We need a remote-controlled water monitor (a water cannon) for sprinkler trucks and small fire vehicles. The driver aims it and changes the stream from the cab. We sell through dealers, about 1,500 a year, so a dealer's mechanic must be able to change the water seals with hand tools and spare covers must fit any unit. Works cost has to stay under 1,100 euros. We do our own turning, milling, assembly and pressure testing. Around us we have foundries, forges, sheet-metal and welding shops, moulders, extruders, gear cutters, rubber and gasket firms, platers, painters and board assemblers.

It bolts to the truck's 185 mm round pad with six M12 on a 150 mm circle, over a DN65 pipe. The nozzle must come off a standard 2½ inch NH hose thread. Working pressure is 10 bar and every unit is tested at 15. I want 1,000 L/min at 8 bar, 40 m of throw, and anything from a straight jet to a fog cone of at least 100°. It has to take the jet's push of 1,000 N. Pan at least 300°, tilt from 30° down to 75° up, both at 5°/s or better, and it must hold its aim with the power off.

Supply is 24 V, 140 W at most, with commands over RS-485 and an outside emergency stop that kills all movement. Keep it under 25 kg so one fitter can lift it, no wider than 560 mm across the body, and within 650 mm above the pad with the barrel anywhere. It lives outdoors: sun, road dirt, hose-downs, pond water and frost, so it must drain. The works should be hidden behind clean white covers that take a 250 N shove from someone steadying himself.

---

**What the brief amounts to**

Water leaves at √(2 × 10 bar / 1,000 kg/m³) = 45 m/s, and the jet pushes back with 1,000 N. Pressure also tries to part every rotating joint. On a 68 mm seal that is π/4 × 68² × 1 MPa = 3.6 kN, more than the recoil. These two loads size the structure. The drives should see neither.

**1. One waterway, looped through both axes**

- Water rises through the pan joint, runs out to one side, turns back through the tilt joint and enters the barrel.
- A twin-branch loop would balance the side thrust on the tilt joint. It needs a second tilt swivel and fills both sides of the body, so it loses on cost. The free side takes the electronics.
- The bore is 60 mm. At 1,000 L/min a 50 mm bore would about double the loss, since (60/50)⁴ = 2.1.

**2. Recoil aimed through the axes**

- The jet line lies in the plane of the pan axis and crosses the tilt axis, so recoil has no lever on either drive. An error of 5 mm costs 5 N m.
- The tilt axis sits 274 mm up and 92 mm forward. Directly over the flange, the barrel's shroud at −35° would cross the cover's lower front face about 155 mm up. The barrel slot would have to run about 40 mm lower than it does.

**3. One swivel, used twice**

- Pan and tilt share spindle, cap, housing, wheel and worm. Each is made 3,000 times a year from one set of tools. This is the main answer to the cost limit.
- The hollow stainless spindle runs in two 70 × 90 × 10 bearings with centres 50 mm apart. In pan, recoil puts up to 1,000 N × 252 mm / 50 mm = 5.0 kN on the upper one, rated 13 kN.
- The lower one is a four-point bearing and takes the 3.6 kN water thrust and up to 0.6 kN of recoil against its 27 kN axial rating, together with up to about 4.1 kN of radial load against 11 kN.
- The spindle's nose reaches into the next pipe, and the water seal lies in that pipe's flange. Unbolt the pipe and the seal comes with it; bearings and drive stay put. Any leak leaves by a 3 mm weep hole before it reaches the grease.

**4. Worms that hold without a brake**

- Tilt must lift about 5.5 kg with its centre no more than 0.2 m out, 11 N m, plus 5 N m of off-line recoil and some seal drag.
- A spur stage with 15 teeth on 58 gives only 2 × 3.9 = 8 N m from a 2 N m gearmotor, and would need a brake.
- A single-start worm on 58 teeth gives 2 × 58 × 0.35 = 41 N m at the motor's rated current. I rate tilt at 36 N m and pan at 30. Speed is 63 rpm × 6 / 58 = 6.5°/s.
- The lead angle is 3.6°, so the worm locks while friction stays above 0.06. Hardened 16MnCr5 runs on phosphor bronze.
- The tilt motor stands in line with its worm. The pan motor is folded back beside its worm and drives through two equal 30-tooth gears. Its current limit of 1.75 A keeps the shaft's side load at 1.67 N m / 22.5 mm / cos 20° = 79 N.

**5. Ends of travel**

- Inductive switches end pan and tilt, and solid stops lie about 3° further on.
- The pan stop bolt takes 33.8 N m / 86 mm = 393 N. On a 14 mm lever that bends an M6 to about 440 MPa, so it is class 10.9. The blow at full speed, should a switch fail, is still to be worked out.

**6. Jet to fog by sliding one sleeve**

- Water leaves a 5.5 mm ring gap between the body's 60° seat and a conical baffle. A sleeve moved 20 mm forward gathers the sheet into a jet; drawn back, it frees the fog.
- A 500 N, 24 V self-locking actuator with its own end switches moves the sleeve.
- A six-vane straightener calms the flow for throw and carries the baffle's stem.
- The nozzle is held by a swivel nut, so its actuator post can be lined up before tightening.

**7. Power and leads**

- At their limits the drives draw 1.75 + 2.7 + 0.94 = 5.4 A, or 129 W. The feed to all three bridges runs through the emergency stop loop.
- Pan has end stops, so a 550 mm slack loop of cable replaces a slip ring.
- Motors are IP67, and the board sits in a gasketed box. Every lead outside the box unplugs.

**8. Covers that only cover**

- Two white ASA halves screw to a sheet-steel frame and its standoffs, a bracket and the tilt housing. They need not seal, so all but the two screw holes that place the front cover can float, which helps spare covers to fit.
- Thermoformed shells have cheaper tools but would need the screw wells and bosses added by hand.

**Making it**

- *Riser, return bend, elbow, housings:* gravity die cast A356. Waterways have a core; outsides are drafted from the parting, and only joints, seats, bores and holes are machined. Sand casting saves tooling but leaves rougher, heavier walls.
- *Spindles, caps, most nozzle parts:* turned, with most diameters on one axis. The inlet flange is investment cast in 304 and then turned.
- *Worm wheels:* turned with a throat, then hobbed.
- *Frame and brackets:* 3 mm S355, laser cut and bent. The stay is 4 mm.
- *Body covers, shroud, control box:* injection moulded, with draft and 3 mm walls. The hood over the tilt worm needs slides.
- *Bought:* motors, actuator, bearings, seals, switches, connectors, standoffs and screws.

**Putting it together**

1. Key the wheel to the spindle, press on the bearings, slide it into the housing, and fit the cap and worm.
2. Add drive and stop arm to the pan swivel, screw it into the flange and lock it. Fit the stop bolt.
3. Bolt on the riser, then the return bend, each with its seal.
4. Screw the elbow to the tilt swivel and only then fit the tilt stop screws, because the elbow's lug sweeps over their holes. Bolt the swivel on and add its drive.
5. Fit lobe bracket, frame with closed control box, and stay.
6. Cap the hose thread and pressure test, as the nozzle can't shut. Then fit the nozzle, line it up and lock it.
7. Add actuator and leads, set the limits, then close covers and shroud.

For a water seal, take off the covers and the brackets in the way with their studs, then unbolt the pipe.

**Check against the brief**

- Pad and hose thread: met, with a 185 mm flange, six 13 mm holes on 150 mm, and a 77.9 mm thread at 7.5 per inch.
- 15 bar: to be tested on every unit. The 5 mm pipe wall sees 1.5 × 30 / 5 = 9 MPa, and the spindle's 2.75 mm thread relief 1.5 × 30 / 2.75 = 16 MPa.
- Flow: 825 mm² × 0.6 × 40 m/s = 19.8 L/s, about 1,190 L/min, less a few per cent for pipe loss. To be tested, since the 0.6 is an estimate.
- Throw and fog angle: to be tested. The seat aims at 120°.
- Recoil of 1,000 N: to be tested on the whole unit. The pan bearings, the worst-loaded pair, carry it by calculation.
- Travel: met, 340° pan and −35° to +85° tilt. Speed: met, 6.5°/s.
- Holding without power: to be tested on a shaking truck.
- 24 V, 140 W: met at 24 V, 129 W plus under 5 W of logic. A charging truck's 28 V could make the drives' share 5.4 × 28 = 151 W, so the controller must cap their total. RS-485 and emergency stop: planned in the wiring, but the board's circuit must still be drawn and tested.
- Mass: estimated at 20 kg, to be weighed.
- Width: met, about 505 mm. Height: met, 575 mm with the barrel up.
- Draining: the loop falls back to the inlet, and a plug empties the barrel. To be tested.
- Shove of 250 N: missed at the bracket in the lobe over the waterway, which takes it all if the hand lands there. Its 21 mm neck sees 250 × 56 / 31.5 = 444 MPa and the 22 mm bend beside it 250 × 56 / 33 = 424 MPa, above the steel's yield of 355. It must become 5 mm thick, which gives 250 × 56 / 56 = 250 MPa even in the 13.5 mm left beside its stud hole. Elsewhere the shove is to be tested.
- Seal change with hand tools: met for the rotating seals, with a 5 mm key, two 10 mm spanners (two nuts locked together turn a stud out) and a screwdriver. The gaskets under the spindles also need a 2.5 mm key and a peg spanner, which dealers must be given.
- Fit of spare covers, and life in sun, dirt, hose-downs, pond water and frost: to be tested.
- Cost: not costed. Quotes must be set against the 1,100 euros before release. The shared swivel, die castings and brushed motors serve it.

There are three weak spots, and all stay open.

- There is no hand drive if power fails, so a running jet can't be turned away from people. Pan and tilt must each get a hand drive. Still to be worked out are whether the gearmotors can be turned from their shafts or need a clutch, how the worm's blind end comes out through a seal, and where a crank reaches it through the covers.
- The slack cable lies on the deck, where it can trip someone off the truck. It must be moved or guarded so that no foot can catch in it. Still to be worked out, and tried, is a covered run round the neck in which the lead can fold and unfold over 340° of pan without kinking.
- At best a thin coating parts the wetted aluminium from stainless steel, so scratches there will corrode. The wetted stainless steel must be coated too, except where seals run, and a long soak must show whether that is enough.

The first two needs are missed: the model that follows has neither the hand drives nor the safer cable run. Both hold up its release, as do the coating and the lobe bracket.

design.py (build123d, millimetres) builds the pieces and their assembly, and ends with product, the parts list, where each made piece names the folder of its shop programs. Its other words: bodies: what moves as one, the first standing still; joins: how the copies of a body hold; joints: a tree, each at 0 in the pose drawn; stops: copies that meet at the end of a range; couples: gears, screws, belts and cables; cables: drawn only; order: each copy with the way it comes from, and how far; show: about six seconds of the product at work; stands: false if it is held, hung or bolted down; mounted: what a wall, door or bench holds; yearly: how many are made in a year; spec: the ratings, loads, sizes and flows of such a product; drives: what moves each axis; tools: tool points with their payload. Part 1 of 4:

FILE: design.py
"""Electric water monitor: pan and tilt swivels with worm drives, a jet-to-fog nozzle and a clamshell cover."""

import functools
import math
from bisect import bisect
from collections import namedtuple
from itertools import accumulate

from build123d import *


def sin(degrees):
    return math.sin(math.radians(degrees))


def cos(degrees):
    return math.cos(math.radians(degrees))


def tan(degrees):
    return math.tan(math.radians(degrees))


def polar(radius, angle, centre=(0, 0)):
    return centre[0] + radius * cos(angle), centre[1] + radius * sin(angle)


# ---- Axes: pan is z, tilt lies along y, the barrel points to +x
TILT_X, TILT_Z = 92, 274
ELEVATION = 43
LOWEST, HIGHEST, PAN_TRAVEL, OVERRUN = -35, 85, 340, 3  # the hard stops lie an overrun past the switches
FOG, JET = -12, 8  # the pattern sleeve's travel
BORE = 60  # the waterway
EDGE = 0.5  # lead-in chamfers
SLIP = 0.05  # play of a pilot, taken off the spigot
PITCH = {3: 0.5, 4: 0.7, 5: 0.8, 6: 1, 8: 1.25, 10: 1.5}
CLEAR = {3: 3.4, 4: 4.5, 5: 5.5, 6: 6.6}

# ---- Inlet flange
FLANGE_D, FLANGE_T, NECK_D, NECK_TOP = 185, 10, 120, 25.5
SITE_CIRCLE, SITE_HOLE, SITE_BOLTS, SITE_ANGLE = 150, 13, 6, -5
STOP_RADIUS, STOP_ANGLE, STOP_HEAD, STOP_HEAD_H = 86, -75, 27, 4
NECK_LOCKS = (110, 170)  # set screws at the back
SOCKET_RADIUS, SOCKET_ANGLE = 88, 145  # the supply connector lies behind the neck, between two site bolts

# ---- Swivel, the same in pan and tilt: z runs inward from the cap's face, the worm lies at +x along y
PAN_FACE, TILT_FACE, TILT_CLOCK = NECK_TOP + 1, 54, 137
MAIN_BEARING = (70, 90, 10)  # a radial 61814 in the housing; in the cap a four-point bearing, for the water's thrust of 3.6 kN
BEARINGS_AT = (8, 58)
SPINDLE_THREAD, SPINDLE_PITCH, SPINDLE_FROM, SPINDLE_TO = 68, 1.5, -8, 88.5
COLLAR_D, WHEEL_BORE, NOSE_D, SPIGOT_D, LOCK_AT = 76.5, 72, 68, 76, -4.5
GASKET_T, GASKET_ROOM = 2, 1.6
CAP_D, SPLIT, CAP_PILOT, CAP_FLAT, CAP_FLAT_ANGLE = 115, 20, 4, 53.5, 300
CAP_CIRCLE, CAP_SCREWS, CAP_SEAT = 105, range(30, 360, 60), 7.5
HOUSING_D, HOUSING_END, CAVITY_D, RING_RELIEF, END_PLAY = 116, 82, 95, 84, 0.05
CAST_DRAFT = 2
DUST_CORD, DUST_AT, DUST_GROOVE = 2, 2.5, (79.3, 2.65)
SEAL_CORD, SEAL_AT, SEAL_GROOVE = 2.65, 71.5, (72.7, 3.15)  # shuts the gear case, and bears no pressure
WATER_CORD, WATER_AT, WATER_GROOVE, NOSE_BORE, NOSE_ROOM = 3.55, -0.5, (74.2, 4), 68.3, 7  # the water seal lies in the pipe, from its flange's face
LEAK_ROOM, WEEP_D, WEEP_Z, WEEP_ANGLE = 5, 3, 78.3, 133  # between the two seals; in tilt the weep hole points down
TILT_STOP_RADIUS, TILT_STOP_HEAD = 51.5, 10
KEY, KEY_ANGLES = (5, 14, 3), (0, 180)  # DIN 6885 keys: width, length, depth in the spindle; two small ones, for its wall is thin
PEG_D, PEG_CIRCLE, PEG_DEEP, PEGS = 6, 58, 5, 4  # notches for the peg spanner that tightens a spindle to 150 N m
MODULE, WHEEL_TEETH, WHEEL_WIDTH, WHEEL_RIM, WHEEL_HUB, WORM_Z, BACKLASH = 1.5, 58, 12, 92, 82, 49, 0.08
WORM_D, WORM_HALF, WORM_NECK, WORM_TAIL = 24, 17, 17, 13.5
TIP_RELIEF = 0.05  # on the wheel's teeth, so that grease is drawn into the mesh
LEAD_ANGLE = math.degrees(math.asin(MODULE / WORM_D))  # 3.6 degrees: the worm locks itself down to a friction of 0.06
LEAD = math.pi * MODULE / cos(LEAD_ANGLE)
WHEEL_D = MODULE * WHEEL_TEETH / cos(LEAD_ANGLE)
WORM_X = (WHEEL_D + WORM_D) / 2
FIXED_BEARING, FIXED_AT = (12, 32, 10), 31  # 6201
FREE_BEARING, FREE_AT = (10, 22, 6), -25.5  # 6900
CLIP_GROOVE = (11.5, 1.1)  # DIN 471 12 x 1
BARREL_D, BARREL_TAIL_D, BARREL_FROM, BARREL_END, BARREL_FLAT = 40, 30, -33, 44, 28
WORM_ROOM, WORM_END, WORM_FLAT, GREASE_ANGLE = 28, 66, 13, 120  # the worm's room leaves the 6201 its shoulder
WORM_SEAL = (12, 22, 7)  # DIN 3760
MOUNT_RADIUS, MOUNT_ANGLES, MOUNT_EAR, MOUNT_PAD, PILOT = 27, (-60, 120), 5.5, 17, 3
COVER_FLAT = 55.5  # seat of a front cover screw on the tilt housing

# ---- Waterway castings
PIPE_D, PIPE_BEND, RETURN_LEAD, CLIMB, JOINT_AT = 70, 45, 5, 18, 62
JOINT_D, JOINT_T, TAPPED_T, JOINT_TRIM = 116, 8, 14, 47
JOINT_CIRCLE, JOINT_SCREWS = 102, (70, 150, -150, -70)  # from the inside of the bend
JOINT_PILOT, JOINT_SPIGOT, JOINT_SOCKET, SEAT_D, SEAT_CUTTER = 80, 2, 4.1, 13, (50, 4)
DOWEL_D, DOWEL_L, DOWEL_ANGLE = 6, 10, 180  # clocks each joint and takes the jet's twist
WASHER_T, NUT_H, STUD_LENGTH, STUD_IN = 1.6, 5.2, 40, 10.5
BRACKET_SEAT = JOINT_T + WASHER_T + NUT_H  # brackets lie on the flange's nuts, outside its clamp

# ---- Drives
MOTOR_D, GEARBOX_L, CAN_L, ENCODER_L = 42, 50, 66, 15.5
SHAFT_D, SHAFT_L, SHAFT_FLAT, FLAT_L = 8, 22, 7, 16
MOTOR_BOSS, MOTOR_BOSS_H, MOTOR_CIRCLE = 25, 2.5, 32
MOTOR_TORQUE, MOTOR_RPM, MOTOR_AMPS, WORM_EFFICIENCY = 2, 63, 2.1, 0.35
PAN_RATED, TILT_RATED, PAN_LIMIT, TILT_LIMIT = 30, 36, 1.75, 2.7  # N m at the joints, and the bridges' current limits
ADAPTER_D, ADAPTER_BORE, ADAPTER_L, ADAPTER_SEAT, CLIP_ROOM = 44, 20, 44.5, 10.5, 26
COUPLER_D, COUPLER_L, COUPLER_AT, COUPLER_SCREW, COUPLER_PLAY = 18, 24, 56, 18, 0.06
SPUR_MODULE, SPUR_TEETH, SPUR_WIDTH, SPUR_HUB, SPUR_L, SPUR_ANGLE = 1.5, 30, 7, 20, 14, 55
SPUR_CENTRES = SPUR_MODULE * SPUR_TEETH
PLATE_T, PLATE_R, GEAR_COVER_H, GEAR_COVER_WALL, GEAR_COVER_EAR = 8, 27, 19, 2, 5.5
PAN_MOTOR = polar(SPUR_CENTRES, SPUR_ANGLE)
GEAR_COVER_SCREWS = [polar(PLATE_R + 5, -20), polar(PLATE_R + 5, 115, PAN_MOTOR)]

# ---- Limit switches and stops
SENSOR_D, SENSOR_PITCH, SENSOR_L, SENSOR_GAP = 5, 0.5, 26, 0.8
ARM_WIDTH, ARM_END, ARM_Z, ARM_T, ARM_SCREWS, ARM_SENSORS, ARM_SEAT = 42, 110, 6.5, 12, 15.5, 9, 88
ARM_CLIP = (103, -18)  # where the arm holds the supply lead
VANE_Y, VANE_T, VANE_R, VANE_HUB, VANE_HALF, VANE_SCREWS, VANE_SENSORS = 40, 2, 30, 12, 17, 6, 22

# ---- Outlet elbow and nozzle, along the barrel from the tilt axis
ELBOW_D, ELBOW_BEND = 78, 44
LUG_PIN, LUG_R, LUG_T, LUG_FOOT = (54, 81), 10, 9, (34, 84)
PLUG_AT, PLUG_SEAT, PLUG_BOSS = 47, 42, 24
WIDE_CLIP, SLIM_CLIP = (13, 1.4, 12, 14.5, 20.5, 5.3), (8, 1.2, 10, 12, 17, 4.4)  # P-clips: bore, band's thickness and width, to the screw, to the end, hole
CLIP_AT, CLIP_SEAT = (8, -WIDE_CLIP[3]), 45
STOP_LUG_R, STOP_LUG_Y, STOP_LUG_Z = 55, (-52.5, -43), (-3, 12)  # meets two screw heads in the swivel's cap
HOSE_THREAD, HOSE_PITCH, HOSE_FROM, OUTLET_END = 77.9, 25.4 / 7.5, 93, 108  # 2 1/2 inch NH (NFPA 1963)
COUPLING_THREAD = 78.4  # the same standard's female, with its allowance and room for the anodising
COUPLING_D, COUPLING_BORE, COUPLING_FROM, COUPLING_THREADED, COUPLING_END, COUPLING_LOCK = 90, 80, 92, 105, 117, 99  # a swivel nut
SNAP_RING, SNAP_GROOVE = (2.8, 2), (82.2, 2.15)  # width and thickness of a flat snap ring for an 80 mm bore
BODY_COLLAR, BODY_RECESS, BODY_FLOOR, BODY_END = 112.5, 70, OUTLET_END + GASKET_ROOM, 266
THROAT_D, THROAT_FROM, NOZZLE_GAP, FOG_HALF = 50, 205, 5.5, 60  # 20 L/s at 8 bar
VANES_D, VANES_L, VANES, VANE_WALL, VANES_HUB, VANES_CORE = 62, 50, 6, 2, 17, 8
VANES_SEAT, VANES_PIN = VANES_D + 0.3, (3, 10)  # the pin lies half in the straightener and half in the body
STEM_D, STEM_THREAD, STEM_SCREWED, STEM_TOP_D, STEM_END = 16, 10, 20, 12, 288
BAFFLE_D, BAFFLE_FACE, BAFFLE_RIM, BAFFLE_RECESS = 54, 269, 2.4, (44, 1.5)
BAFFLE_HALF = 66  # flatter than the fog cone, since the water leaves a narrow rim before it is fully turned
BAFFLE_PEG_D, BAFFLE_PEG_CIRCLE, BAFFLE_PEG_DEEP = 5, 37, 2
BOSS_D, BOSS_END = 29, 294
SLEEVE_D, SLEEVE_BORE, SLEEVE_END, SLEEVE_NOSE = 90, 73, 279, (83, 3)
SLEEVE_FROM, SLEEVE_FLAT, GUIDE_AT, GUIDE_FLOOR, SLEEVE_SEALS = 130, 44, 168, 33.5, (143, 261.2)
SLEEVE_GROOVE, RELIEF_D, RELIEF_RAMP = (69.7, 2.65), 74, 1.4
GUIDE_L, GUIDE_PROUD, GUIDE_DOG, GUIDE_SPARE = 16, 6, (5.5, 4), 1  # the guide screw's plain point; its slot runs on past both ends of the stroke
ACTUATOR_CLOSED, ACTUATOR_STROKE = 135, JET - FOG  # its own end switches end the travel
ACTUATOR_OFFSET, ACTUATOR_GEARS, ACTUATOR_WIDTH, ROD_D, FORK_SLOT = 33, (20, 46), 38, 20, 11
POST_AT = LUG_PIN[0] + ACTUATOR_CLOSED - FOG
POST_T, POST_R, POST_FOOT, POST_FOOT_T, POST_SCREWS, PIN_HOLE = 10, 9, 48, 5, 18, 6.2
CONDUIT_D, CONDUIT_ROOT, CONDUIT_BORE, CONDUIT_PITCH = 13.5, 11.2, 10, 3.6
CONDUIT = [(68, 133, 0), (15, 186, 13.5), (0, 171, 13.5), (16, 98, 150), (34, 52.9, 15), (1, 52.9, 0)]

# ---- Body covers: master curves as corners (across, height, radius)
WALL, DRAFT = 3, tan(1.5)
COVER_BOTTOM, COVER_TOP = 44, 335
LAP, LAP_GAP = 8, 0.8  # the rear cover laps over the front one
BAND_WIDE, BAND_HIGH = 13, 1.4  # the raised band along its rim
HEART = [(119, COVER_BOTTOM, 35), (248, 255, 59), (244, COVER_TOP, 46)]  # half the width
FACE = [(79, COVER_BOTTOM, 14), (79, 163, 70), (159, 236, 66), (159, COVER_TOP + 1.5, 58)]
BACK = [(125, COVER_BOTTOM, 14), (125, 178, 45), (-37, COVER_TOP, 50)]  # behind the pan axis
SEAM = [(0, 0, 0), (0, 60, 40), (38, 226, 35), (114, 285, 45), (114, 380, 0)]
SHOULDER = [(-15, 0, 0), (-15, 30, 40), (23, 215, 200), (106, 380, 0)]  # where the rear cover begins to round off
BACK_ROUND = [(88, 40, 0), (116, 200, 300), (96, 340, 0)]  # width of that rounding
CORNER_DEEP, CORNER_WIDE, CORNER_PULL, COVER_ROWS = 55, 28, (0.74, 0.46), 44
SLOT_WIDTH, SLOT_BOTTOM, SLOT_BACK, SLOT_R = 92, 196, 64, 14
TAIL_WIDTH, TAIL_BACK = 54, -24  # the slot's tail, for lug and conduit
NECK_HOLE, ARM_NOTCH = 122, (-77, 56, 57)  # for stop arm and supply lead: back to x, out from y, up to z
HUMP_Y, HUMP_EDGE, HUMP_LEAN = (-141, -36), 12, 12  # the hood over the tilt worm
HUMP = [(108, 334), (64, 352, 30), (40, 351, 22), (6, 276), (108, 276)]
WELL_D, WELL_TAPER = 15, 15
LIMITER_BORE, LIMITER_D, WIDE_LIMITER_D, LIMITER_PROUD = 6.8, 8.6, 10.5, 0.1  # brass sleeves take the screws' clamp off the plastic
FLOAT_BORE = 8.4  # the two low screws place the front cover; all other cover screws float by 1.2
FRAME_FACE, SHEET_T, BEND_R = 70.5, 3, 6
LOW_SCREWS, NEAR_SCREW, FAR_SCREW, LOBE_SCREW = [(-116, 128), (38, 92)], (-126, 271), (69, 271), (208, 316)
FAR_POST, LOBE_POST = 80, 60
BACK_SCREW, BACK_POST, BACK_LOBE_POST = (108, 107), 150, 15

# ---- Frame, stay, lobe bracket and control box
FOOT_Z = PAN_FACE + HOUSING_END + BRACKET_SEAT
FRAME_EDGE, FOOT_Y, TAB_Z, TAB_L, GROMMET_AT = 55, (-27, 52), (240, 308), 27, (104, 314)
STAY_T, STAY_R, STAY_SIDES, STAY_END, STAY_RUN, STAY_SLOPE = 4, 8, (-7, 10), 8, 18, 48
EAR_Y, EAR_Z = 34, (214, 236)
FRAME = [(-106, 80, 8), (106, 80, 8), (155, 142, 40), (194, 183, 8), (194, 268, 10), (218, 300, 10), (218, 326, 8), (FRAME_EDGE, 326, 5),
         (FRAME_EDGE, EAR_Z[1], 1.4), (EAR_Y, EAR_Z[1], 6), (EAR_Y, EAR_Z[0], 6), (FRAME_EDGE, EAR_Z[0] - 16, 10),
         (FRAME_EDGE, FOOT_Z - BEND_R, 1.4), (-85, FOOT_Z - BEND_R, 10), (-104, 140, 8), (-128, 140, 8), (-128, 100, 10)]
FOOT = [(FOOT_Y[0], 0), (FOOT_Y[1], 0), (FOOT_Y[1], 45, 4), (38, 45, 3), (30, 30, 10), (10, 20, 20), (FOOT_Y[0], 22, 4)]
LOBE_Y = TILT_FACE + HOUSING_END + BRACKET_SEAT
LOBE_STRIP, LOBE_RADII, LOBE_FROM = (309, 331), (41, 58), 8
BOX_L, BOX_W, BOX_H, BOX_CORNER, BOX_AT, LID_GASKET = 136, 84, 42, 5.2, (124, 222), (3, 2)  # the gasket: free and squeezed
Round = namedtuple("Round", "thread pitch hole flange flange_t tail front nut nut_h mate mate_pitch ring ring_l elbow reach")  # a panel socket and its angled plug
M12, M8 = Round(16, 1.5, 16.2, 20, 3, 12, 10, 19, 3, 12, 1, 15, 10, 18, 30), Round(10, 0.75, 10.2, 13, 2, 9, 8, 12, 2.5, 8, 1, 10, 8, 13, 22)  # IEC 61076-2
PORT_Z, LOW_PORTS, HIGH_PORTS = 29, (-39, -13, 13, 39), (8, -12)  # actuator, supply, pan and tilt motor below; tilt and pan switches above
BOARD_L, BOARD_W, BOARD_T, BOARD_Y, BOARD_Z, BOARD_SCREWS = 112, 56, 1.6, 8, 11, [(x, y) for x in (-51.5, 51.5) for y in (-5, 23.5)]
BOARD_RESTS = [(x, -16.5) for x in (-22, 26)]  # posts that take the push on its headers

# ---- Nozzle shroud, along the barrel from the tilt axis
SHROUD_D, SHROUD_REAR, LIP_START, MOUTH, LIP_D, MOUTH_D = 102, 86, 253, 282, 108, 112
HOOD_WIDTH, HOOD_EDGE = 66, 17  # the box over the actuator
HOOD = [(49, 0, 0), (49, 153, 32), (253, 149, 23), (253, 0, 0)]
HOOD_OPEN = [(SHROUD_REAR, 29), (49, 114)]  # its slanted rear edge
RIB_TOP, RIB_WIDTH, RIB_BULGE, RIB_SLOPE, RIB_WELL = 57, 22, 30, 25, 3.5
HOOD_BLEND, RIB_BLEND = 10, 3
SHROUD_SCREWS, NIPPLE_AT, NIPPLE_HOLE = (170, 249), 219, 18
HOOD_SCREWS, CONDUIT_SLOT = [(228, 120), (182, 130)], (36, 18)


# ======== Sketches, turned profiles and holes

Bore = namedtuple("Bore", "at along d depth thread thread_depth flat pitch reamed", defaults=(0, 0, False, 0, False))
UP, DOWN = (0, 0, 1), (0, 0, -1)


def tapped(at, along, size, deep, drilled=0, pitch=0):
    step = pitch or PITCH[size]
    return Bore(at, along, round(size - step, 1), drilled or deep + 2 * step, size, deep, False, pitch)


def outline(corners):
    """A face from corners (x, y) or (x, y, radius)."""
    with BuildSketch(mode=Mode.PRIVATE) as sketch:
        with BuildLine():
            Polyline(*[c[:2] for c in corners], close=True)
        make_face()
        for x, y, *radius in corners:
            if radius and radius[0]:
                fillet(sketch.vertices().sort_by_distance((x, y, 0))[0], radius[0])
    face = sketch.sketch.face()
    return face if face.normal_at().Z > 0 else -face


def belt_round(circles):
    """The face that a taut band encloses round circles (x, y, radius), given anticlockwise."""
    normals = [math.degrees(math.atan2(b[1] - a[1], b[0] - a[0]) - math.acos((a[2] - b[2]) / math.dist(a[:2], b[:2]))) for a, b in zip(circles, circles[1:] + circles[:1])]
    with BuildSketch(mode=Mode.PRIVATE) as sketch:
        with BuildLine():
            for k, (c, after) in enumerate(zip(circles, circles[1:] + circles[:1])):
                CenterArc(c[:2], c[2], normals[k - 1], (normals[k] - normals[k - 1]) % 360)
                Line(polar(c[2], normals[k], c), polar(after[2], normals[k], after))
        make_face()
    face = sketch.sketch.face()
    return face if face.normal_at().Z > 0 else -face


def spin(outside, inside=(), at=Plane.XY, mode=Mode.ADD):
    """Revolves the profiles (diameter, z), both with z rising, about the plane's normal."""
    inside = inside or [(0, outside[0][1]), (0, outside[-1][1])]
    corners = [(p[0] / 2, *p[1:]) for p in [*outside, *inside[::-1]]]
    corners = [c for k, c in enumerate(corners) if c[:2] != corners[k - 1][:2]]
    revolve(at * (Plane.XZ * outline(corners)), Axis(at.origin, at.z_dir), mode=mode)


def barrel(d, low, high, edge=EDGE):
    return [(d - 2 * edge, low), (d, low + edge), (d, high - edge), (d - 2 * edge, high)]


def hollow(d, low, high, edge=EDGE):
    return barrel(d, low, high, edge) if not edge else [(d + 2 * edge, low), (d, low + edge), (d, high - edge), (d + 2 * edge, high)]


def groove(land, size, at):
    return [(land, at), (size[0], at), (size[0], at + size[1]), (land, at + size[1])]


def drill(bores):
    """Drills the holes; threads are plain, at their major diameter."""
    for b in bores:
        shape = [(b.thread, -1), (b.thread, b.thread_depth), (b.d, b.thread_depth)] if b.thread else [(b.d, -1)]
        shape += [(b.d, b.depth), (0, b.depth + (0 if b.flat else b.d / 2 / tan(59)))]
        spin(shape, at=Plane(b.at, z_dir=b.along), mode=Mode.SUBTRACT)


def inward(radius, angle, z):
    """Place and direction of a radial hole."""
    return (*polar(radius, angle), z), (*polar(-1, angle), 0)


def trace(corners, inset=0):
    """Points along a line with rounded corners, moved to its left by inset."""
    points = []
    for a, b, c in zip(corners, corners[1:], corners[2:]):
        before, after = math.atan2(b[1] - a[1], b[0] - a[0]), math.atan2(c[1] - b[1], c[0] - b[0])
        turn = (after - before + math.pi) % math.tau - math.pi
        r = math.copysign(b[2], turn)
        run = r * math.tan(turn / 2)
        u, z = b[0] - run * math.cos(before) - r * math.sin(before), b[1] - run * math.sin(before) + r * math.cos(before)
        points += [(u + (r - inset) * math.sin(before + turn * k / 200), z - (r - inset) * math.cos(before + turn * k / 200)) for k in range(201)]
    return points


def gear_face(module, teeth, helix, backlash):
    """Involute teeth, 20 degrees, the first on the x axis."""
    pitch, pressure = module * teeth / 2 / cos(helix), math.atan(tan(20) / cos(helix))
    base, root, tip = pitch * math.cos(pressure), pitch - 1.25 * module, pitch + module
    involute = lambda a: math.tan(a) - a
    half = lambda r: math.degrees((math.pi / 2 - backlash * teeth / (2 * pitch)) / teeth + involute(pressure) - involute(math.acos(min(base / r, 1))))
    radii = [root + (tip - root) * k / 5 for k in range(6)]
    with BuildSketch(mode=Mode.PRIVATE) as sketch:
        with BuildLine():
            for tooth in range(teeth):
                middle = 360 * tooth / teeth
                for side in (-1, 1):
                    Spline(*[polar(r, middle + side * half(r)) for r in radii])
                RadiusArc(polar(tip, middle + half(tip)), polar(tip, middle - half(tip)), tip)
                Line(polar(root, middle + half(root)), polar(root, middle + 360 / teeth - half(root)))
        make_face()
    face = sketch.sketch.face()
    return face if face.normal_at().Z > 0 else -face


def fold(start, end, way):
    """Bends the sheet up (1) or down (-1) along an edge that has the sheet on its left; gives the plane of the flange's inner face."""
    a, b = Vector(*start), Vector(*end)
    along, lift = (b - a).normalized(), Vector(0, 0, way)
    out, hinge = along.cross(Vector(UP)), a + Vector(0, 0, SHEET_T + BEND_R if way > 0 else -BEND_R)
    edge = Face(Wire.make_polygon([a, b, b + Vector(0, 0, SHEET_T), a + Vector(0, 0, SHEET_T)]))
    revolve(edge, Axis(hinge, out.cross(lift)), 90)
    return Plane(hinge + out * BEND_R, x_dir=lift.cross(out), z_dir=out)


# ======== Where the joints and the waterway lie

PAN = Plane((0, 0, PAN_FACE), x_dir=(-1, 0, 0), z_dir=UP)
TILT = Plane((TILT_X, -TILT_FACE, TILT_Z), x_dir=(cos(TILT_CLOCK), 0, sin(TILT_CLOCK)), z_dir=(0, -1, 0))
BARREL = Pos(TILT_X, 0, TILT_Z) * Rot(0, -ELEVATION, 0)
NOZZLE = BARREL * Rot(0, 90, 0)  # z along the barrel, -x toward the actuator
DRIVE = Plane((WORM_X, BARREL_END, WORM_Z), x_dir=(1, 0, 0), z_dir=(0, 1, 0))  # the housing's drive face; its y is the swivel's -z
ELBOW_SOCKET = Plane((0, -TILT_FACE, 0), x_dir=(1, 0, 0), z_dir=(0, -1, 0))

# The return bend lies in a plane through the tilt axis; its long leg aims at the pan axis, where the riser takes over.
LOOP_OUT = TILT_FACE + HOUSING_END + RETURN_LEAD + PIPE_BEND * sin(CLIMB)
LOOP_DROP = PIPE_BEND * (1 + cos(CLIMB)) + LOOP_OUT * tan(CLIMB)
KNEE = Vector(0, 0, TILT_Z - math.sqrt(LOOP_DROP**2 - TILT_X**2))
LOOP_DOWN = (KNEE - Vector(TILT_X, 0, TILT_Z)).normalized()
LEG = Vector(0, -cos(CLIMB), 0) - LOOP_DOWN * sin(CLIMB)
RISER_ANGLE = LEG.get_angle(Vector(UP))
RETURN = Plane((TILT_X, -TILT_FACE - HOUSING_END, TILT_Z), x_dir=(0, -1, 0), z_dir=Vector(0, -1, 0).cross(LOOP_DOWN))
RISER = Plane((0, 0, PAN_FACE + HOUSING_END), x_dir=UP, z_dir=Vector(UP).cross(LEG))
RISER_RUN = PIPE_BEND * tan(RISER_ANGLE / 2)
RISER_PIPE = (KNEE.Z - RISER.origin.Z - RISER_RUN, PIPE_BEND, RISER_ANGLE, JOINT_AT - RISER_RUN)  # lead, bend radius, angle, tail
RETURN_PIPE = (RETURN_LEAD, PIPE_BEND, 180 - CLIMB, LOOP_OUT / cos(CLIMB) - JOINT_AT)


def pipe_ends(lead, radius, angle, tail):
    """Planes at both ends of a bent pipe: z into the pipe, x toward the inside of the bend."""
    end = polar(tail, angle, polar(radius, angle - 90, (lead, radius)))
    return Plane((0, 0, 0), x_dir=(0, 1, 0), z_dir=(1, 0, 0)), Plane((*end, 0), x_dir=(*polar(1, angle + 90), 0), z_dir=(*polar(-1, angle), 0))


def pipe(d, lead, radius, angle, tail, past=0):
    """A solid that leaves the origin along x and bends toward y."""
    first, last = pipe_ends(lead, radius, angle, tail)
    with BuildPart(mode=Mode.PRIVATE) as bent:
        section = Rot(0, 0, 130) * Face(Wire.make_circle(d / 2))
        revolve(first.offset(lead) * section, Axis((lead, radius, 0), UP), angle)
        for end, length in ((first, lead), (last, tail)):
            extrude(end.offset(-past) * section, length + past)
    return bent.part


def joint_screws(face):
    return [face * Pos(*polar(JOINT_CIRCLE / 2, a)) for a in JOINT_SCREWS]


def joint_dowel(face):
    return face * Pos(*polar(JOINT_CIRCLE / 2, DOWEL_ANGLE))


def dowel_hole(face, way):
    """The dowel is pressed in below the joint (way -1), and slips in above it."""
    return Bore(joint_dowel(face).position, Plane(face).z_dir * way, DOWEL_D + 2 * SLIP * (way > 0), DOWEL_L / 2 + 0.5, reamed=way < 0)


HOUSING_JOINT = Pos(0, 0, HOUSING_END) * Rot(0, 0, 90)
PAN_JOINT, TILT_JOINT = PAN.location * HOUSING_JOINT, TILT.location * HOUSING_JOINT
MIDDLE_JOINT = RETURN.location * pipe_ends(*RETURN_PIPE)[1].location


# ======== Swivel

SPINDLE_FIT = WHEEL_BORE - 0.03
WHEEL_FROM = WORM_Z - WHEEL_WIDTH / 2
KEY_AT = (WHEEL_FROM + BEARINGS_AT[1]) / 2
KEY_SEATS = [Plane((*polar(WHEEL_BORE / 2 - KEY[2], a), KEY_AT), x_dir=UP, z_dir=(*polar(1, a), 0)) for a in KEY_ANGLES]
SEAT_END = BEARINGS_AT[0] + MAIN_BEARING[2], BEARINGS_AT[1] + MAIN_BEARING[2]
SPINDLE_RELIEF = (SPINDLE_THREAD - 2.5, 3)
SPINDLE_OUT = [(SPINDLE_THREAD - 2, SPINDLE_FROM), (SPINDLE_THREAD, SPINDLE_FROM + 1), *groove(SPINDLE_THREAD, SPINDLE_RELIEF, BEARINGS_AT[0] - 2.5),
               *barrel(MAIN_BEARING[0], BEARINGS_AT[0] + EDGE, 0)[:2], (MAIN_BEARING[0], SEAT_END[0]), *barrel(COLLAR_D, SEAT_END[0], WHEEL_FROM),
               (SPINDLE_FIT, WHEEL_FROM), *barrel(SPINDLE_FIT, 0, BEARINGS_AT[1])[2:], (MAIN_BEARING[0], BEARINGS_AT[1]), *barrel(MAIN_BEARING[0], 0, SEAT_END[1])[2:],
               (NOSE_D, SEAT_END[1]), (NOSE_D, SPINDLE_TO - 2), (NOSE_D - 1.2, SPINDLE_TO)]
SPINDLE_IN = hollow(BORE, SPINDLE_FROM, SPINDLE_TO)


def make_swivel_spindle():
    with BuildPart() as spindle:
        spin(SPINDLE_OUT, SPINDLE_IN)
        with BuildSketch(*KEY_SEATS):
            SlotOverall(KEY[1], KEY[0])
        extrude(amount=KEY[0], mode=Mode.SUBTRACT)
        with Locations((0, 0, SPINDLE_TO)), PolarLocations(PEG_CIRCLE / 2, PEGS):
            Hole(PEG_D / 2, PEG_DEEP)
    return spindle.part


SOCKET_FLOOR, SOCKET_RELIEF = SPINDLE_FROM - GASKET_ROOM, (SPINDLE_THREAD + 0.5, 4.15)
SOCKET = [*groove(SPINDLE_THREAD, SOCKET_RELIEF, SOCKET_FLOOR)[1:], (SPINDLE_THREAD, BEARINGS_AT[0])]  # takes a spindle, in flange and elbow
SPIGOT = [(SPIGOT_D, -1), (SPIGOT_D, BEARINGS_AT[0] - 1), (SPIGOT_D - 1, BEARINGS_AT[0])]
FLANGE_OUT = [*barrel(FLANGE_D, 0, FLANGE_T, 1), (NECK_D + 2, FLANGE_T), (NECK_D, FLANGE_T + 1), *barrel(NECK_D, 0, NECK_TOP, 1)[2:], *[(d, z + PAN_FACE) for d, z in SPIGOT]]
FLANGE_IN = [*hollow(BORE, 0, 0)[:2], (BORE, PAN_FACE + SOCKET_FLOOR), *[(d, z + PAN_FACE) for d, z in SOCKET]]
LOCK_WALL = (NECK_D - SPINDLE_THREAD) / 2
FLANGE_HOLES = [*[Bore((*polar(SITE_CIRCLE / 2, SITE_ANGLE + 360 * k / SITE_BOLTS), FLANGE_T), DOWN, SITE_HOLE, FLANGE_T + 1) for k in range(SITE_BOLTS)],
                tapped((*polar(STOP_RADIUS, STOP_ANGLE), FLANGE_T), DOWN, 6, FLANGE_T + 2)]
SOCKET_CLIP_HOLE = tapped((*polar(SOCKET_RADIUS - WIDE_CLIP[3], SOCKET_ANGLE), FLANGE_T), DOWN, 5, FLANGE_T + 2)
FLANGE_LOCKS = [tapped(*inward(NECK_D / 2, a, PAN_FACE + LOCK_AT), 5, LOCK_WALL + 2) for a in NECK_LOCKS]


def make_inlet_flange():
    with BuildPart() as flange:
        spin(FLANGE_OUT, FLANGE_IN)
        drill([*FLANGE_HOLES, *FLANGE_LOCKS, SOCKET_CLIP_HOLE])
    return flange.part


CAP_END = SPLIT + CAP_PILOT
CAP_OUT = [*barrel(CAP_D, 0, 0, 1)[:2], *barrel(CAP_D, 0, SPLIT)[2:], (CAVITY_D - 2 * SLIP, SPLIT), *barrel(CAVITY_D - 2 * SLIP, 0, CAP_END)[2:]]
CAP_BORE = SPIGOT_D + 0.4
CAP_IN = [*hollow(CAP_BORE, 0, 0)[:2], *groove(CAP_BORE, DUST_GROOVE, DUST_AT), (CAP_BORE, BEARINGS_AT[0] - 1), (RING_RELIEF, BEARINGS_AT[0] - 1), (RING_RELIEF, BEARINGS_AT[0]),
          (MAIN_BEARING[1], BEARINGS_AT[0]), *hollow(MAIN_BEARING[1], 0, CAP_END)[2:]]
CAP_HOLES = [Bore((*polar(CAP_CIRCLE / 2, a), 0), UP, d, deep, flat=True) for d, deep in ((7.5, CAP_SEAT), (CLEAR[4], SPLIT + 0.3)) for a in CAP_SCREWS]
ARM = Rot(0, 0, CAP_FLAT_ANGLE)
CAP_ARM_HOLES = [tapped((ARM * Pos(CAP_FLAT, y, ARM_Z + ARM_T / 2)).position, (*polar(-1, CAP_FLAT_ANGLE), 0), 4, 7, 8.2) for y in (-ARM_SCREWS, ARM_SCREWS)]
TILT_STOP_ANGLES = [end + 180 - TILT_CLOCK - math.degrees(math.asin(z / TILT_STOP_RADIUS))
                    for end, z in ((LOWEST - OVERRUN, STOP_LUG_Z[1] + TILT_STOP_HEAD / 2), (HIGHEST + OVERRUN, STOP_LUG_Z[0] - TILT_STOP_HEAD / 2))]
CAP_STOP_HOLES = [tapped((*polar(TILT_STOP_RADIUS, a), 0), UP, 6, 12) for a in TILT_STOP_ANGLES]  # for the tilt's stop screws


def make_swivel_cap():
    with BuildPart() as cap:
        spin(CAP_OUT, CAP_IN)
        with Locations(ARM * Pos(CAP_FLAT + 5, 0, SPLIT / 2)):  # seat of the stop arm
            Box(10, CAP_D, SPLIT + 2, mode=Mode.SUBTRACT)
        drill(CAP_HOLES + CAP_ARM_HOLES + CAP_STOP_HOLES)
    return cap.part


SEAL_BORE, SHOULDER_AT = NOSE_D + 0.2, SEAT_END[1] + END_PLAY
joint_recess = lambda deep: [(JOINT_PILOT, -deep), (JOINT_PILOT, -EDGE), (JOINT_PILOT + 2 * EDGE, 0)]
HOUSING_IN = [*hollow(CAVITY_D, SPLIT, 0)[:2], (CAVITY_D, BEARINGS_AT[1] - 1), *hollow(MAIN_BEARING[1], BEARINGS_AT[1] - 1, 0)[:2], (MAIN_BEARING[1], SHOULDER_AT),
              (RING_RELIEF, SHOULDER_AT), (RING_RELIEF, SEAT_END[1] + 1), (SEAL_BORE + 1, SEAT_END[1] + 1), (SEAL_BORE, SEAT_END[1] + 2), *groove(SEAL_BORE, SEAL_GROOVE, SEAL_AT),
              (SEAL_BORE, HOUSING_END - LEAK_ROOM), *[(d, z + HOUSING_END) for d, z in joint_recess(LEAK_ROOM)]]
MOUNT_SCREWS = [polar(MOUNT_RADIUS, -a) for a in MOUNT_ANGLES]  # on the drive face
ADAPTER_SHAPE = [(0, 0, ADAPTER_D / 2), (*MOUNT_SCREWS[0], MOUNT_EAR), (0, 0, ADAPTER_D / 2), (*MOUNT_SCREWS[1], MOUNT_EAR)]  # also the drive face, which shuts the adapter's counterbores
FREE_SEAT = FREE_BEARING[1] - 0.01
WORM_WAY = [(FIXED_BEARING[1], FIXED_AT), (WORM_ROOM, -WORM_HALF - 2), (FREE_SEAT, FREE_AT), (18, FREE_AT - 2)]  # diameter, down to y
WORM_BORES = [Bore(DRIVE.origin, (0, -1, 0), d, BARREL_END - y, flat=True) for d, y in WORM_WAY]
HOUSING_CAP_HOLES = [tapped((*polar(CAP_CIRCLE / 2, a), SPLIT), UP, 4, 9, 10.5) for a in CAP_SCREWS]
HOUSING_JOINT_HOLES = [*[tapped(p.position, DOWN, 6, 12) for p in joint_screws(HOUSING_JOINT)], dowel_hole(HOUSING_JOINT, -1)]
WEEP_HOLE = Bore(*inward(HOUSING_D / 2, WEEP_ANGLE, WEEP_Z), WEEP_D, (HOUSING_D - JOINT_PILOT) / 2 + 1.5)
HOUSING_MOUNT_HOLES = [tapped(DRIVE.from_local_coords(p), (0, -1, 0), 5, 12) for p in MOUNT_SCREWS]
COVER_SEAT = Plane(TILT.to_local_coords(Vector(TILT_X + COVER_FLAT, *NEAR_SCREW)), z_dir=(*polar(-1, -TILT_CLOCK), 0))
COVER_SPOT = Bore(COVER_SEAT.offset(-3).origin, COVER_SEAT.z_dir, 18, 3, flat=True)
HOUSING_COVER_HOLE = tapped(COVER_SEAT.origin, COVER_SEAT.z_dir, 6, 9.5, 11)
GREASE_SEAT = Plane((*polar(HOUSING_D / 2 - 1, GREASE_ANGLE), WORM_Z), z_dir=(*polar(1, GREASE_ANGLE), 0))
GREASE_SPOT = Bore(GREASE_SEAT.offset(2).origin, -GREASE_SEAT.z_dir, 12, 2, flat=True)
GREASE_HOLE = tapped(GREASE_SEAT.origin, -GREASE_SEAT.z_dir, 6, 12)


def housing_body(stock=0):
    """The housing's outside, parted through the worm's axis; stock lengthens its machined ends."""
    slim = lambda z: HOUSING_D - 2 * tan(CAST_DRAFT) * abs(z - WORM_Z)
    with BuildPart(mode=Mode.PRIVATE) as pad:
        extrude(DRIVE * belt_round(ADAPTER_SHAPE), MOUNT_PAD, both=True)
        lean = 30 * tan(CAST_DRAFT) * bool(stock)
        back, front = BARREL_END - MOUNT_PAD, BARREL_END + stock + lean
        wedge = [(back, WORM_Z), (back + 2, WORM_Z - 30), (front - lean, WORM_Z - 30), (front, WORM_Z), (front - lean, WORM_Z + 30), (back + 2, WORM_Z + 30)]
        extrude(Plane.YZ * outline(wedge), HOUSING_D, mode=Mode.INTERSECT)
    with BuildPart(mode=Mode.PRIVATE) as body:
        spin([(slim(z), z) for z in (SPLIT - stock, WORM_Z, HOUSING_END + stock)])
        spin([(0, BARREL_FROM), (BARREL_TAIL_D, BARREL_FROM + 1.5, 4), (BARREL_TAIL_D + 2, -WORM_HALF - 8, 3), (BARREL_D - 0.2, -WORM_HALF - 4, 4), (BARREL_D - 0.2, BARREL_END - 5)], at=DRIVE.offset(-BARREL_END))
        add(pad.part)
    return body.part


def make_swivel_housing():
    with BuildPart() as housing:
        add(housing_body())
        spin([(0, SPLIT - 1), (CAVITY_D + 1, SPLIT - 1), *HOUSING_IN, (0, HOUSING_END)], mode=Mode.SUBTRACT)
        with Locations((BARREL_FLAT, BARREL_END, 0)):
            Box(HOUSING_D, 20, 2 * HOUSING_END, align=Align.MIN, mode=Mode.SUBTRACT)
        spin([(FIXED_BEARING[1], -EDGE), (FIXED_BEARING[1] + 2 * EDGE, 0)], at=DRIVE, mode=Mode.SUBTRACT)
        drill([*WORM_BORES, *HOUSING_CAP_HOLES, *HOUSING_JOINT_HOLES, *HOUSING_MOUNT_HOLES, COVER_SPOT, HOUSING_COVER_HOLE, GREASE_SPOT, GREASE_HOLE, WEEP_HOLE])
    return housing.part


WHEEL_OUT = [(WHEEL_RIM, 0), (WHEEL_RIM, WHEEL_WIDTH), (WHEEL_HUB, WHEEL_WIDTH), (WHEEL_HUB, BEARINGS_AT[1] - WHEEL_FROM)]
WHEEL_IN = hollow(WHEEL_BORE, 0, WHEEL_OUT[-1][1])
KEYWAY_TO = WHEEL_BORE / 2 + KEY[0] - KEY[2] + 0.3
WHEEL_TWIST = math.degrees(WHEEL_WIDTH * tan(LEAD_ANGLE) / (WHEEL_D / 2))
THROAT_R, HOB_R = WORM_D / 2 - MODULE, WORM_D / 2 + 1.25 * MODULE  # both about the worm's axis


def tooth_gap(height):
    """The section of a wheel's tooth gap at a height from the worm's axis: what the worm's flanks envelop there."""
    rise, tip, rim = LEAD / math.tau, math.sqrt(HOB_R**2 - height**2), THROAT_R - MODULE / 2

    def touched(side, reach):
        r, relief = math.hypot(reach, height), TIP_RELIEF * (max(0, WORM_D / 2 - reach) / MODULE) ** 2
        along = side * (LEAD / 4 + BACKLASH / 2 + relief - (r - WORM_D / 2) * tan(20)) + rise * math.atan2(height, reach)
        contact = (reach - WORM_D / 2) / (side * tan(20) * reach / r + rise * height / r**2)
        return Vector(WORM_X - reach, contact, height).rotate(Axis.Z, math.degrees((along - contact) / (WHEEL_D / 2)))

    flanks = [[touched(side, tip - 0.2 + (rim - tip + 0.2) * k / 4) for k in range(5)] for side in (-1, 1)]
    roots = [Vector(*polar(WORM_X - tip, math.degrees(math.atan2(flank[0].Y, flank[0].X)) - side * 0.1), height) for side, flank in zip((-1, 1), flanks)]
    return Wire([*[Edge.make_spline([root, *flank]) for root, flank in zip(roots, flanks)], Edge.make_line(*roots), Edge.make_line(flanks[0][-1], flanks[1][-1])])


def make_worm_wheel():  # throated, so that the worm bears along a line across each tooth
    middle = Pos(0, 0, WHEEL_WIDTH / 2)
    gap = Solid.make_loft([tooth_gap((WHEEL_WIDTH + 0.4) * k / 4) for k in range(-2, 3)])
    with BuildPart() as wheel:
        spin(WHEEL_OUT, WHEEL_IN)
        with Locations(middle):
            Torus(WORM_X, THROAT_R, mode=Mode.SUBTRACT)
        with Locations(middle), PolarLocations(0, WHEEL_TEETH, WHEEL_TWIST / 2 - 180 / WHEEL_TEETH):
            add(gap, mode=Mode.SUBTRACT)
        with Locations(*[Rot(0, 0, a) for a in KEY_ANGLES]):
            Box(KEYWAY_TO, KEY[0], 3 * WHEEL_WIDTH, align=(Align.MIN, Align.CENTER, Align.CENTER), mode=Mode.SUBTRACT)
    return wheel.part


WORM_TIP, WORM_ROOT = WORM_D + 2 * MODULE, WORM_D - 2.5 * MODULE
WORM_SHAFT, CLIP_FROM, SEAL_LAND_END = SHAFT_D - 0.02, FIXED_AT + FIXED_BEARING[2], BARREL_END + WORM_SEAL[2] + 1
FREE_END = FREE_AT + FREE_BEARING[2] + 0.5  # the tail floats in its bearing
WORM_OUT = [*barrel(FREE_BEARING[0], FREE_AT, 0)[:2], (FREE_BEARING[0], FREE_END), (WORM_TAIL, FREE_END), (WORM_TAIL, -WORM_HALF), *barrel(WORM_TIP, -WORM_HALF, WORM_HALF, 2),
            (WORM_NECK, WORM_HALF), (WORM_NECK, FIXED_AT), (FIXED_BEARING[0], FIXED_AT), *groove(FIXED_BEARING[0], CLIP_GROOVE, CLIP_FROM), *barrel(FIXED_BEARING[0], 0, SEAL_LAND_END, 1)[2:],
            (WORM_SHAFT, SEAL_LAND_END), *barrel(WORM_SHAFT, 0, WORM_END)[2:]]
WORM_GAP = LEAD / 2 - 2.5 * MODULE * tan(20)  # width of the thread's floor
WORM_TURNS = 2 * math.ceil(WORM_HALF / LEAD + 0.5)


def make_worm():
    start, flank = -WORM_TURNS / 2 * LEAD, (WORM_TIP - WORM_ROOT + 1) / 2 * tan(20)
    with BuildPart(mode=Mode.PRIVATE) as turn:
        gap = outline([(WORM_ROOT / 2, -WORM_GAP / 2), (WORM_TIP / 2 + 0.5, -WORM_GAP / 2 - flank), (WORM_TIP / 2 + 0.5, WORM_GAP / 2 + flank), (WORM_ROOT / 2, WORM_GAP / 2)])
        sweep(Plane.XZ * gap, Edge.make_helix(LEAD, LEAD, WORM_D / 2), is_frenet=True)
    with BuildPart() as worm:
        spin(WORM_OUT, at=Plane.XY.rotated((0, 0, 100)))
        for k in range(WORM_TURNS):
            add(Pos(0, 0, start + k * LEAD) * turn.part, mode=Mode.SUBTRACT)
        with Locations((SHAFT_FLAT, 0, WORM_END)):
            Box(SHAFT_D, SHAFT_D, 2 * WORM_FLAT, mode=Mode.SUBTRACT)
    return worm.part


# ======== Drives

MOTOR_SCREWS = [polar(MOTOR_CIRCLE / 2, 45 + 90 * k) for k in range(4)]
DRIVE_PILOT = barrel(FIXED_BEARING[1] - SLIP, -PILOT, 1)[:2] + [(FIXED_BEARING[1] - SLIP, 0)]
ADAPTER_COUNTERBORES = [Bore((*p, -PILOT), UP, 7.5, ADAPTER_SEAT + PILOT, flat=True) for p in MOTOR_SCREWS]
ADAPTER_HOLES = [*[Bore((*p, ADAPTER_L), DOWN, CLEAR[4], ADAPTER_L - ADAPTER_SEAT + 1) for p in MOTOR_SCREWS], *[Bore((*p, ADAPTER_L), DOWN, CLEAR[5], ADAPTER_L + 1) for p in MOUNT_SCREWS]]
SEAL_SEAT = [(CLIP_ROOM, -PILOT), (CLIP_ROOM, -1), *hollow(WORM_SEAL[1], -1, 0)[:2], (WORM_SEAL[1], WORM_SEAL[2])]  # in adapter and plate
BOSS_SEAT = MOTOR_BOSS + SLIP


def make_motor_adapter():
    with BuildPart() as adapter:
        extrude(belt_round(ADAPTER_SHAPE), ADAPTER_L)
        spin(DRIVE_PILOT)
        floor = ADAPTER_L - MOTOR_BOSS_H - 0.5
        spin([*SEAL_SEAT, (ADAPTER_BORE, WORM_SEAL[2]), (ADAPTER_BORE, floor), (BOSS_SEAT, floor), *hollow(BOSS_SEAT, 0, ADAPTER_L)[2:]], mode=Mode.SUBTRACT)
        drill(ADAPTER_COUNTERBORES + ADAPTER_HOLES)
    return adapter.part


def flatted(d, flat):
    """A round face, cut back to a flat at +x."""
    with BuildSketch(mode=Mode.PRIVATE) as sketch:
        Circle(d / 2)
        with Locations((flat, 0)):
            Rectangle(d, d, align=(Align.MIN, Align.CENTER), mode=Mode.SUBTRACT)
    return sketch.face()


COUPLER_OUT, COUPLER_MOUTH = barrel(COUPLER_D, 0, COUPLER_L), SHAFT_D + 0.6
COUPLER_BORE = flatted(SHAFT_D + COUPLER_PLAY, SHAFT_FLAT - SHAFT_D / 2 + COUPLER_PLAY / 2)
COUPLER_HOLE = tapped(*inward(COUPLER_D / 2, 0, COUPLER_SCREW), 4, 7.5, 8.7)


def make_coupler():
    """Screwed to the motor's shaft; the worm's end slides in it, so the worm's thrust stays in the worm's bearing."""
    with BuildPart() as coupler:
        spin(COUPLER_OUT)
        extrude(COUPLER_BORE, COUPLER_L, dir=UP, mode=Mode.SUBTRACT)
        for end in (Plane.XY, Plane((0, 0, COUPLER_L), z_dir=DOWN)):
            spin([(COUPLER_MOUTH, 0), (0, COUPLER_MOUTH / 2)], at=end, mode=Mode.SUBTRACT)
        drill([COUPLER_HOLE])
    return coupler.part


PLATE_MOTOR = (PAN_MOTOR[0], -PAN_MOTOR[1])  # on the drive face
PLATE_EARS = [(x, -y) for x, y in GEAR_COVER_SCREWS]
PLATE_SHAPE = [(0, 0, PLATE_R), (*MOUNT_SCREWS[1], MOUNT_EAR + 0.5), (*PLATE_EARS[1], GEAR_COVER_EAR), (*PLATE_MOTOR, PLATE_R), (*PLATE_EARS[0], GEAR_COVER_EAR), (*MOUNT_SCREWS[0], MOUNT_EAR + 0.5)]
PLATE_MOTOR_SCREWS = [(PLATE_MOTOR[0] + x, PLATE_MOTOR[1] + y) for x, y in MOTOR_SCREWS]
MOUNT_SEAT, MOTOR_SEAT = 2.7, 3.7
PLATE_HOLES = [*[Bore((*p, PLATE_T), DOWN, d, deep, flat=True) for d, deep in ((CLEAR[5], PLATE_T + 1), (9, PLATE_T - MOUNT_SEAT)) for p in MOUNT_SCREWS],
               *[Bore((*p, PLATE_T), DOWN, d, deep, flat=True) for d, deep in ((CLEAR[4], PLATE_T + 1), (7.5, PLATE_T - MOTOR_SEAT)) for p in PLATE_MOTOR_SCREWS],
               *[tapped((*p, PLATE_T), DOWN, 4, PLATE_T + 1.5) for p in PLATE_EARS]]


def make_motor_plate():
    with BuildPart() as plate:
        extrude(belt_round(PLATE_SHAPE), PLATE_T)
        spin(DRIVE_PILOT)
        spin([*SEAL_SEAT, (ADAPTER_BORE, WORM_SEAL[2]), (ADAPTER_BORE, PLATE_T)], mode=Mode.SUBTRACT)
        spin([*hollow(BOSS_SEAT, 0, 0)[:2], (BOSS_SEAT, PLATE_T)], at=Plane((*PLATE_MOTOR, 0)), mode=Mode.SUBTRACT)
        drill(PLATE_HOLES)
    return plate.part


SPUR_OUT = [(SPUR_CENTRES + 2 * SPUR_MODULE, 0), (SPUR_CENTRES + 2 * SPUR_MODULE, SPUR_WIDTH), (SPUR_HUB, SPUR_WIDTH), *barrel(SPUR_HUB, 0, SPUR_L)[2:]]
SPUR_IN, SPUR_BACKLASH = hollow(SHAFT_D + 0.02, 0, SPUR_L, 0.3), 0.08
SPUR_HOLE = tapped(*inward(SPUR_HUB / 2, 0, (SPUR_WIDTH + SPUR_L) / 2), 4, 7.5, 8.7)


def make_spur_gear():
    with BuildPart() as gear:
        extrude(gear_face(SPUR_MODULE, SPUR_TEETH, 0, SPUR_BACKLASH), SPUR_WIDTH)
        spin(SPUR_OUT[2:])
        spin(SPUR_IN, mode=Mode.SUBTRACT)
        drill([SPUR_HOLE])
    return gear.part

def make_gear_cover():
    shape = lambda r: belt_round([(0, 0, r), (*PLATE_MOTOR, r)])
    with BuildPart() as cover:
        extrude(shape(PLATE_R), GEAR_COVER_H, taper=1.5)
        fillet(cover.faces().sort_by(Axis.Z)[-1].edges(), 2 + GEAR_COVER_WALL)
        for ear, hub in zip(PLATE_EARS, ((0, 0), PLATE_MOTOR)):
            extrude(belt_round([(*hub, 16), (*ear, GEAR_COVER_EAR)]), WALL)
        with BuildPart(mode=Mode.SUBTRACT) as room:
            extrude(shape(PLATE_R - GEAR_COVER_WALL), GEAR_COVER_H - GEAR_COVER_WALL, taper=1.5)
            fillet(room.faces().sort_by(Axis.Z)[-1].edges(), 2)
        drill([Bore((*p, 0), UP, CLEAR[4], WALL + 1, flat=True) for p in PLATE_EARS])
    return cover.part


# ======== Stops and switches

ARM_SHAPE = [(CAP_FLAT, -ARM_WIDTH / 2), (ARM_END, -ARM_WIDTH / 2, 5), (ARM_END, ARM_WIDTH / 2, 5), (CAP_FLAT, ARM_WIDTH / 2)]
ARM_SENSOR_AT = [(math.sqrt(STOP_RADIUS**2 - ARM_SENSORS**2), y) for y in (-ARM_SENSORS, ARM_SENSORS)]
ARM_HOLES = [tapped((STOP_RADIUS, 0, ARM_T), DOWN, 5, ARM_T + 2), *[tapped((*p, ARM_T), DOWN, SENSOR_D, ARM_T + 2, pitch=SENSOR_PITCH) for p in ARM_SENSOR_AT]]
ARM_CLIP_HOLE = tapped((ARM_CLIP[0], ARM_CLIP[1] + SLIM_CLIP[3], ARM_T), DOWN, 4, ARM_T + 2)
ARM_FIXINGS = [Bore((start, y, ARM_T / 2), (-1, 0, 0), d, start - end, flat=d > CLEAR[4]) for d, start, end in ((CLEAR[4], ARM_SEAT, CAP_FLAT - 1), (7.5, ARM_END, ARM_SEAT)) for y in (-ARM_SCREWS, ARM_SCREWS)]


def make_stop_arm():
    with BuildPart() as arm:
        extrude(outline(ARM_SHAPE), ARM_T)
        drill([*ARM_HOLES, *ARM_FIXINGS, ARM_CLIP_HOLE])
    return arm.part


VANE_SHAPE = [(0, 0, VANE_HUB), *[(*polar(VANE_R - 2, a), 2) for a in (-VANE_HALF, 0, VANE_HALF)]]  # an edge comes under a switch at each end of the range
VANE_ANGLE = 180 - (LOWEST + HIGHEST) / 2


def make_tilt_vane():
    with BuildPart() as vane:
        extrude(belt_round(VANE_SHAPE), VANE_T)
        with Locations((VANE_SCREWS, 0), (-VANE_SCREWS, 0)):
            Hole(CLEAR[4] / 2)
    return vane.part


# ======== Waterway

def joint_flange(face, thick, trim=JOINT_TRIM):
    """A pipe flange, cut back to trim on the inside of the bend; its back slopes both ways from the parting."""
    edge, ridge, half, seam = thick + 0.2, thick + 1.5, JOINT_D / 2 + 1, Plane.XY.rotated((0, 0, 110))
    with BuildPart(mode=Mode.PRIVATE) as flange:
        spin([(JOINT_D, 0), (JOINT_D, ridge + 1)], at=seam)
        extrude(Plane.YZ * outline([(-half, 0), (half, 0), (half, edge), (0, ridge), (-half, edge)]), half, both=True, mode=Mode.INTERSECT)
        spin([(PIPE_D + 8, thick), (PIPE_D - 1, thick + 4.5)], at=seam)
        if trim:
            with Locations((trim - JOINT_D, 0, 0)):
                Cylinder(JOINT_D, 4 * thick, mode=Mode.INTERSECT)
    return face * flange.part


def joint_spigot(face):
    spin([*barrel(JOINT_PILOT - 2 * SLIP, -JOINT_SPIGOT, 0)[:2], (JOINT_PILOT - 2 * SLIP, 1)], at=face)


NOSE_SEAT = [*hollow(NOSE_BORE, -JOINT_SPIGOT, 0)[:2], *groove(NOSE_BORE, WATER_GROOVE, WATER_AT), (NOSE_BORE, NOSE_ROOM)]  # the seal comes off with the pipe


def joint_holes(joint):
    """Clearance holes with the dowel's, and the washers' seats, which are milled in from the rim."""
    axis, seats = Plane(joint).z_dir, [joint * Pos(*polar((JOINT_CIRCLE - SEAT_D + SEAT_CUTTER[0]) / 2, a), JOINT_T + SEAT_CUTTER[1] - 1) for a in JOINT_SCREWS]
    return [*[Bore(p.position, axis, CLEAR[6], JOINT_T + 2) for p in joint_screws(joint)], dowel_hole(joint, 1)], [Bore(p.position, -axis, SEAT_CUTTER[0], SEAT_CUTTER[1] - 1, flat=True) for p in seats]


RISER_ENDS, RETURN_ENDS = pipe_ends(*RISER_PIPE), pipe_ends(*RETURN_PIPE)
RISER_HOLES, RISER_SEATS = joint_holes(RISER.location.inverse() * PAN_JOINT)
RISER_TOP = RISER.location.inverse() * MIDDLE_JOINT
RISER_TAPS = [*[tapped(p.position, RISER_ENDS[1].z_dir, 6, TAPPED_T + 3) for p in joint_screws(RISER_TOP)], dowel_hole(RISER_TOP, -1)]
RETURN_HOLES = [joint_holes(RETURN.location.inverse() * joint) for joint in (TILT_JOINT, MIDDLE_JOINT)]


def make_riser():
    with BuildPart() as riser:
        add([pipe(PIPE_D, *RISER_PIPE), joint_flange(RISER_ENDS[0], JOINT_T), joint_flange(RISER_ENDS[1], TAPPED_T, None)])
        joint_spigot(RISER_ENDS[0])
        add(pipe(BORE, *RISER_PIPE, past=5), mode=Mode.SUBTRACT)
        spin(NOSE_SEAT, at=RISER_ENDS[0], mode=Mode.SUBTRACT)
        spin([(d, -z) for d, z in joint_recess(JOINT_SOCKET)[::-1]], at=RISER_ENDS[1], mode=Mode.SUBTRACT)
        drill(RISER_HOLES + RISER_SEATS + RISER_TAPS)
    return riser.part


def make_return_bend():
    with BuildPart() as bend:
        add(pipe(PIPE_D, *RETURN_PIPE))
        for end, (holes, seats) in zip(RETURN_ENDS, RETURN_HOLES):
            add(joint_flange(end, JOINT_T))
            joint_spigot(end)
            drill(holes + seats)
        add(pipe(BORE, *RETURN_PIPE, past=5), mode=Mode.SUBTRACT)
        spin(NOSE_SEAT, at=RETURN_ENDS[0], mode=Mode.SUBTRACT)
    return bend.part


ELBOW_START = TILT_FACE + BEARINGS_AT[0]
ELBOW_PIPE = (ELBOW_START - ELBOW_BEND, ELBOW_BEND, 90, OUTLET_END - ELBOW_BEND)
ELBOW_PLACE = Plane((0, -ELBOW_START, 0), x_dir=(0, 1, 0), z_dir=DOWN)
OUTLET = Plane((0, 0, 0), x_dir=(0, 1, 0), z_dir=(1, 0, 0))
HOSE_RELIEF = (HOSE_THREAD - 5, 6)
OUTLET_OUT = [(HOSE_RELIEF[0], HOSE_FROM - HOSE_RELIEF[1]), (HOSE_RELIEF[0], HOSE_FROM), (HOSE_THREAD, HOSE_FROM), *barrel(HOSE_THREAD, 0, OUTLET_END, 2)[2:]]
VANE_SEAT = Plane((0, VANE_Y, 0), x_dir=(cos(VANE_ANGLE), 0, sin(VANE_ANGLE)), z_dir=(0, 1, 0))
ELBOW_VANE_HOLES = [tapped(VANE_SEAT.from_local_coords((x, 0)), (0, -1, 0), 4, 8) for x in (-VANE_SCREWS, VANE_SCREWS)]
ELBOW_PIN = Bore((LUG_PIN[0], LUG_T, LUG_PIN[1]), (0, -1, 0), PIN_HOLE, 2 * LUG_T)
ELBOW_LOCKS = [tapped((0, -TILT_FACE - LOCK_AT, side * ELBOW_D / 2), (0, 0, -side), 5, 7) for side in (1, -1)]
ELBOW_PLUG = tapped((PLUG_AT, 0, -PLUG_SEAT), UP, 16, 16, 19, pitch=1.5)
ELBOW_CLIP = tapped((*CLIP_AT, CLIP_SEAT), DOWN, 5, 8.5)


def elbow_body(stock=0):
    """The elbow's outside, parted in the plane of its bend; stock raises the machined bosses."""
    with BuildPart(mode=Mode.PRIVATE) as lug:
        root = ELBOW_D / 2 - 7
        extrude(Plane.XZ * belt_round([(LUG_FOOT[0] + 2, root, 2), (LUG_FOOT[1] - 2, root, 2), (*LUG_PIN, LUG_R)]), LUG_T, both=True)
        half = lambda z: LUG_T / 2 + (LUG_PIN[1] - z) * tan(CAST_DRAFT)
        extrude(Plane.YZ * outline([(side * half(z), z) for side, z in ((1, 0), (1, 100), (-1, 100), (-1, 0))]), OUTLET_END, mode=Mode.INTERSECT)
    with BuildPart(mode=Mode.PRIVATE) as elbow:
        add([ELBOW_PLACE * pipe(ELBOW_D, *ELBOW_PIPE), lug.part])
        stop_lug = outline([(-STOP_LUG_R, STOP_LUG_Y[0]), (-SPINDLE_THREAD / 2, STOP_LUG_Y[0]), (-SPINDLE_THREAD / 2, STOP_LUG_Y[1]), (-STOP_LUG_R, STOP_LUG_Y[1])])
        for face, z in zip((-stop_lug, stop_lug), STOP_LUG_Z):
            extrude(face, abs(z), taper=CAST_DRAFT)
        spin([(2 * VANE_HUB + 4, -25), (2 * VANE_HUB, stock)], at=VANE_SEAT)
        spin([(PLUG_BOSS + 2, -12), (PLUG_BOSS, stock)], at=Plane(ELBOW_PLUG.at, z_dir=DOWN))
        spin([(14, -12), (12, stock)], at=Plane(ELBOW_CLIP.at))
    return elbow.part
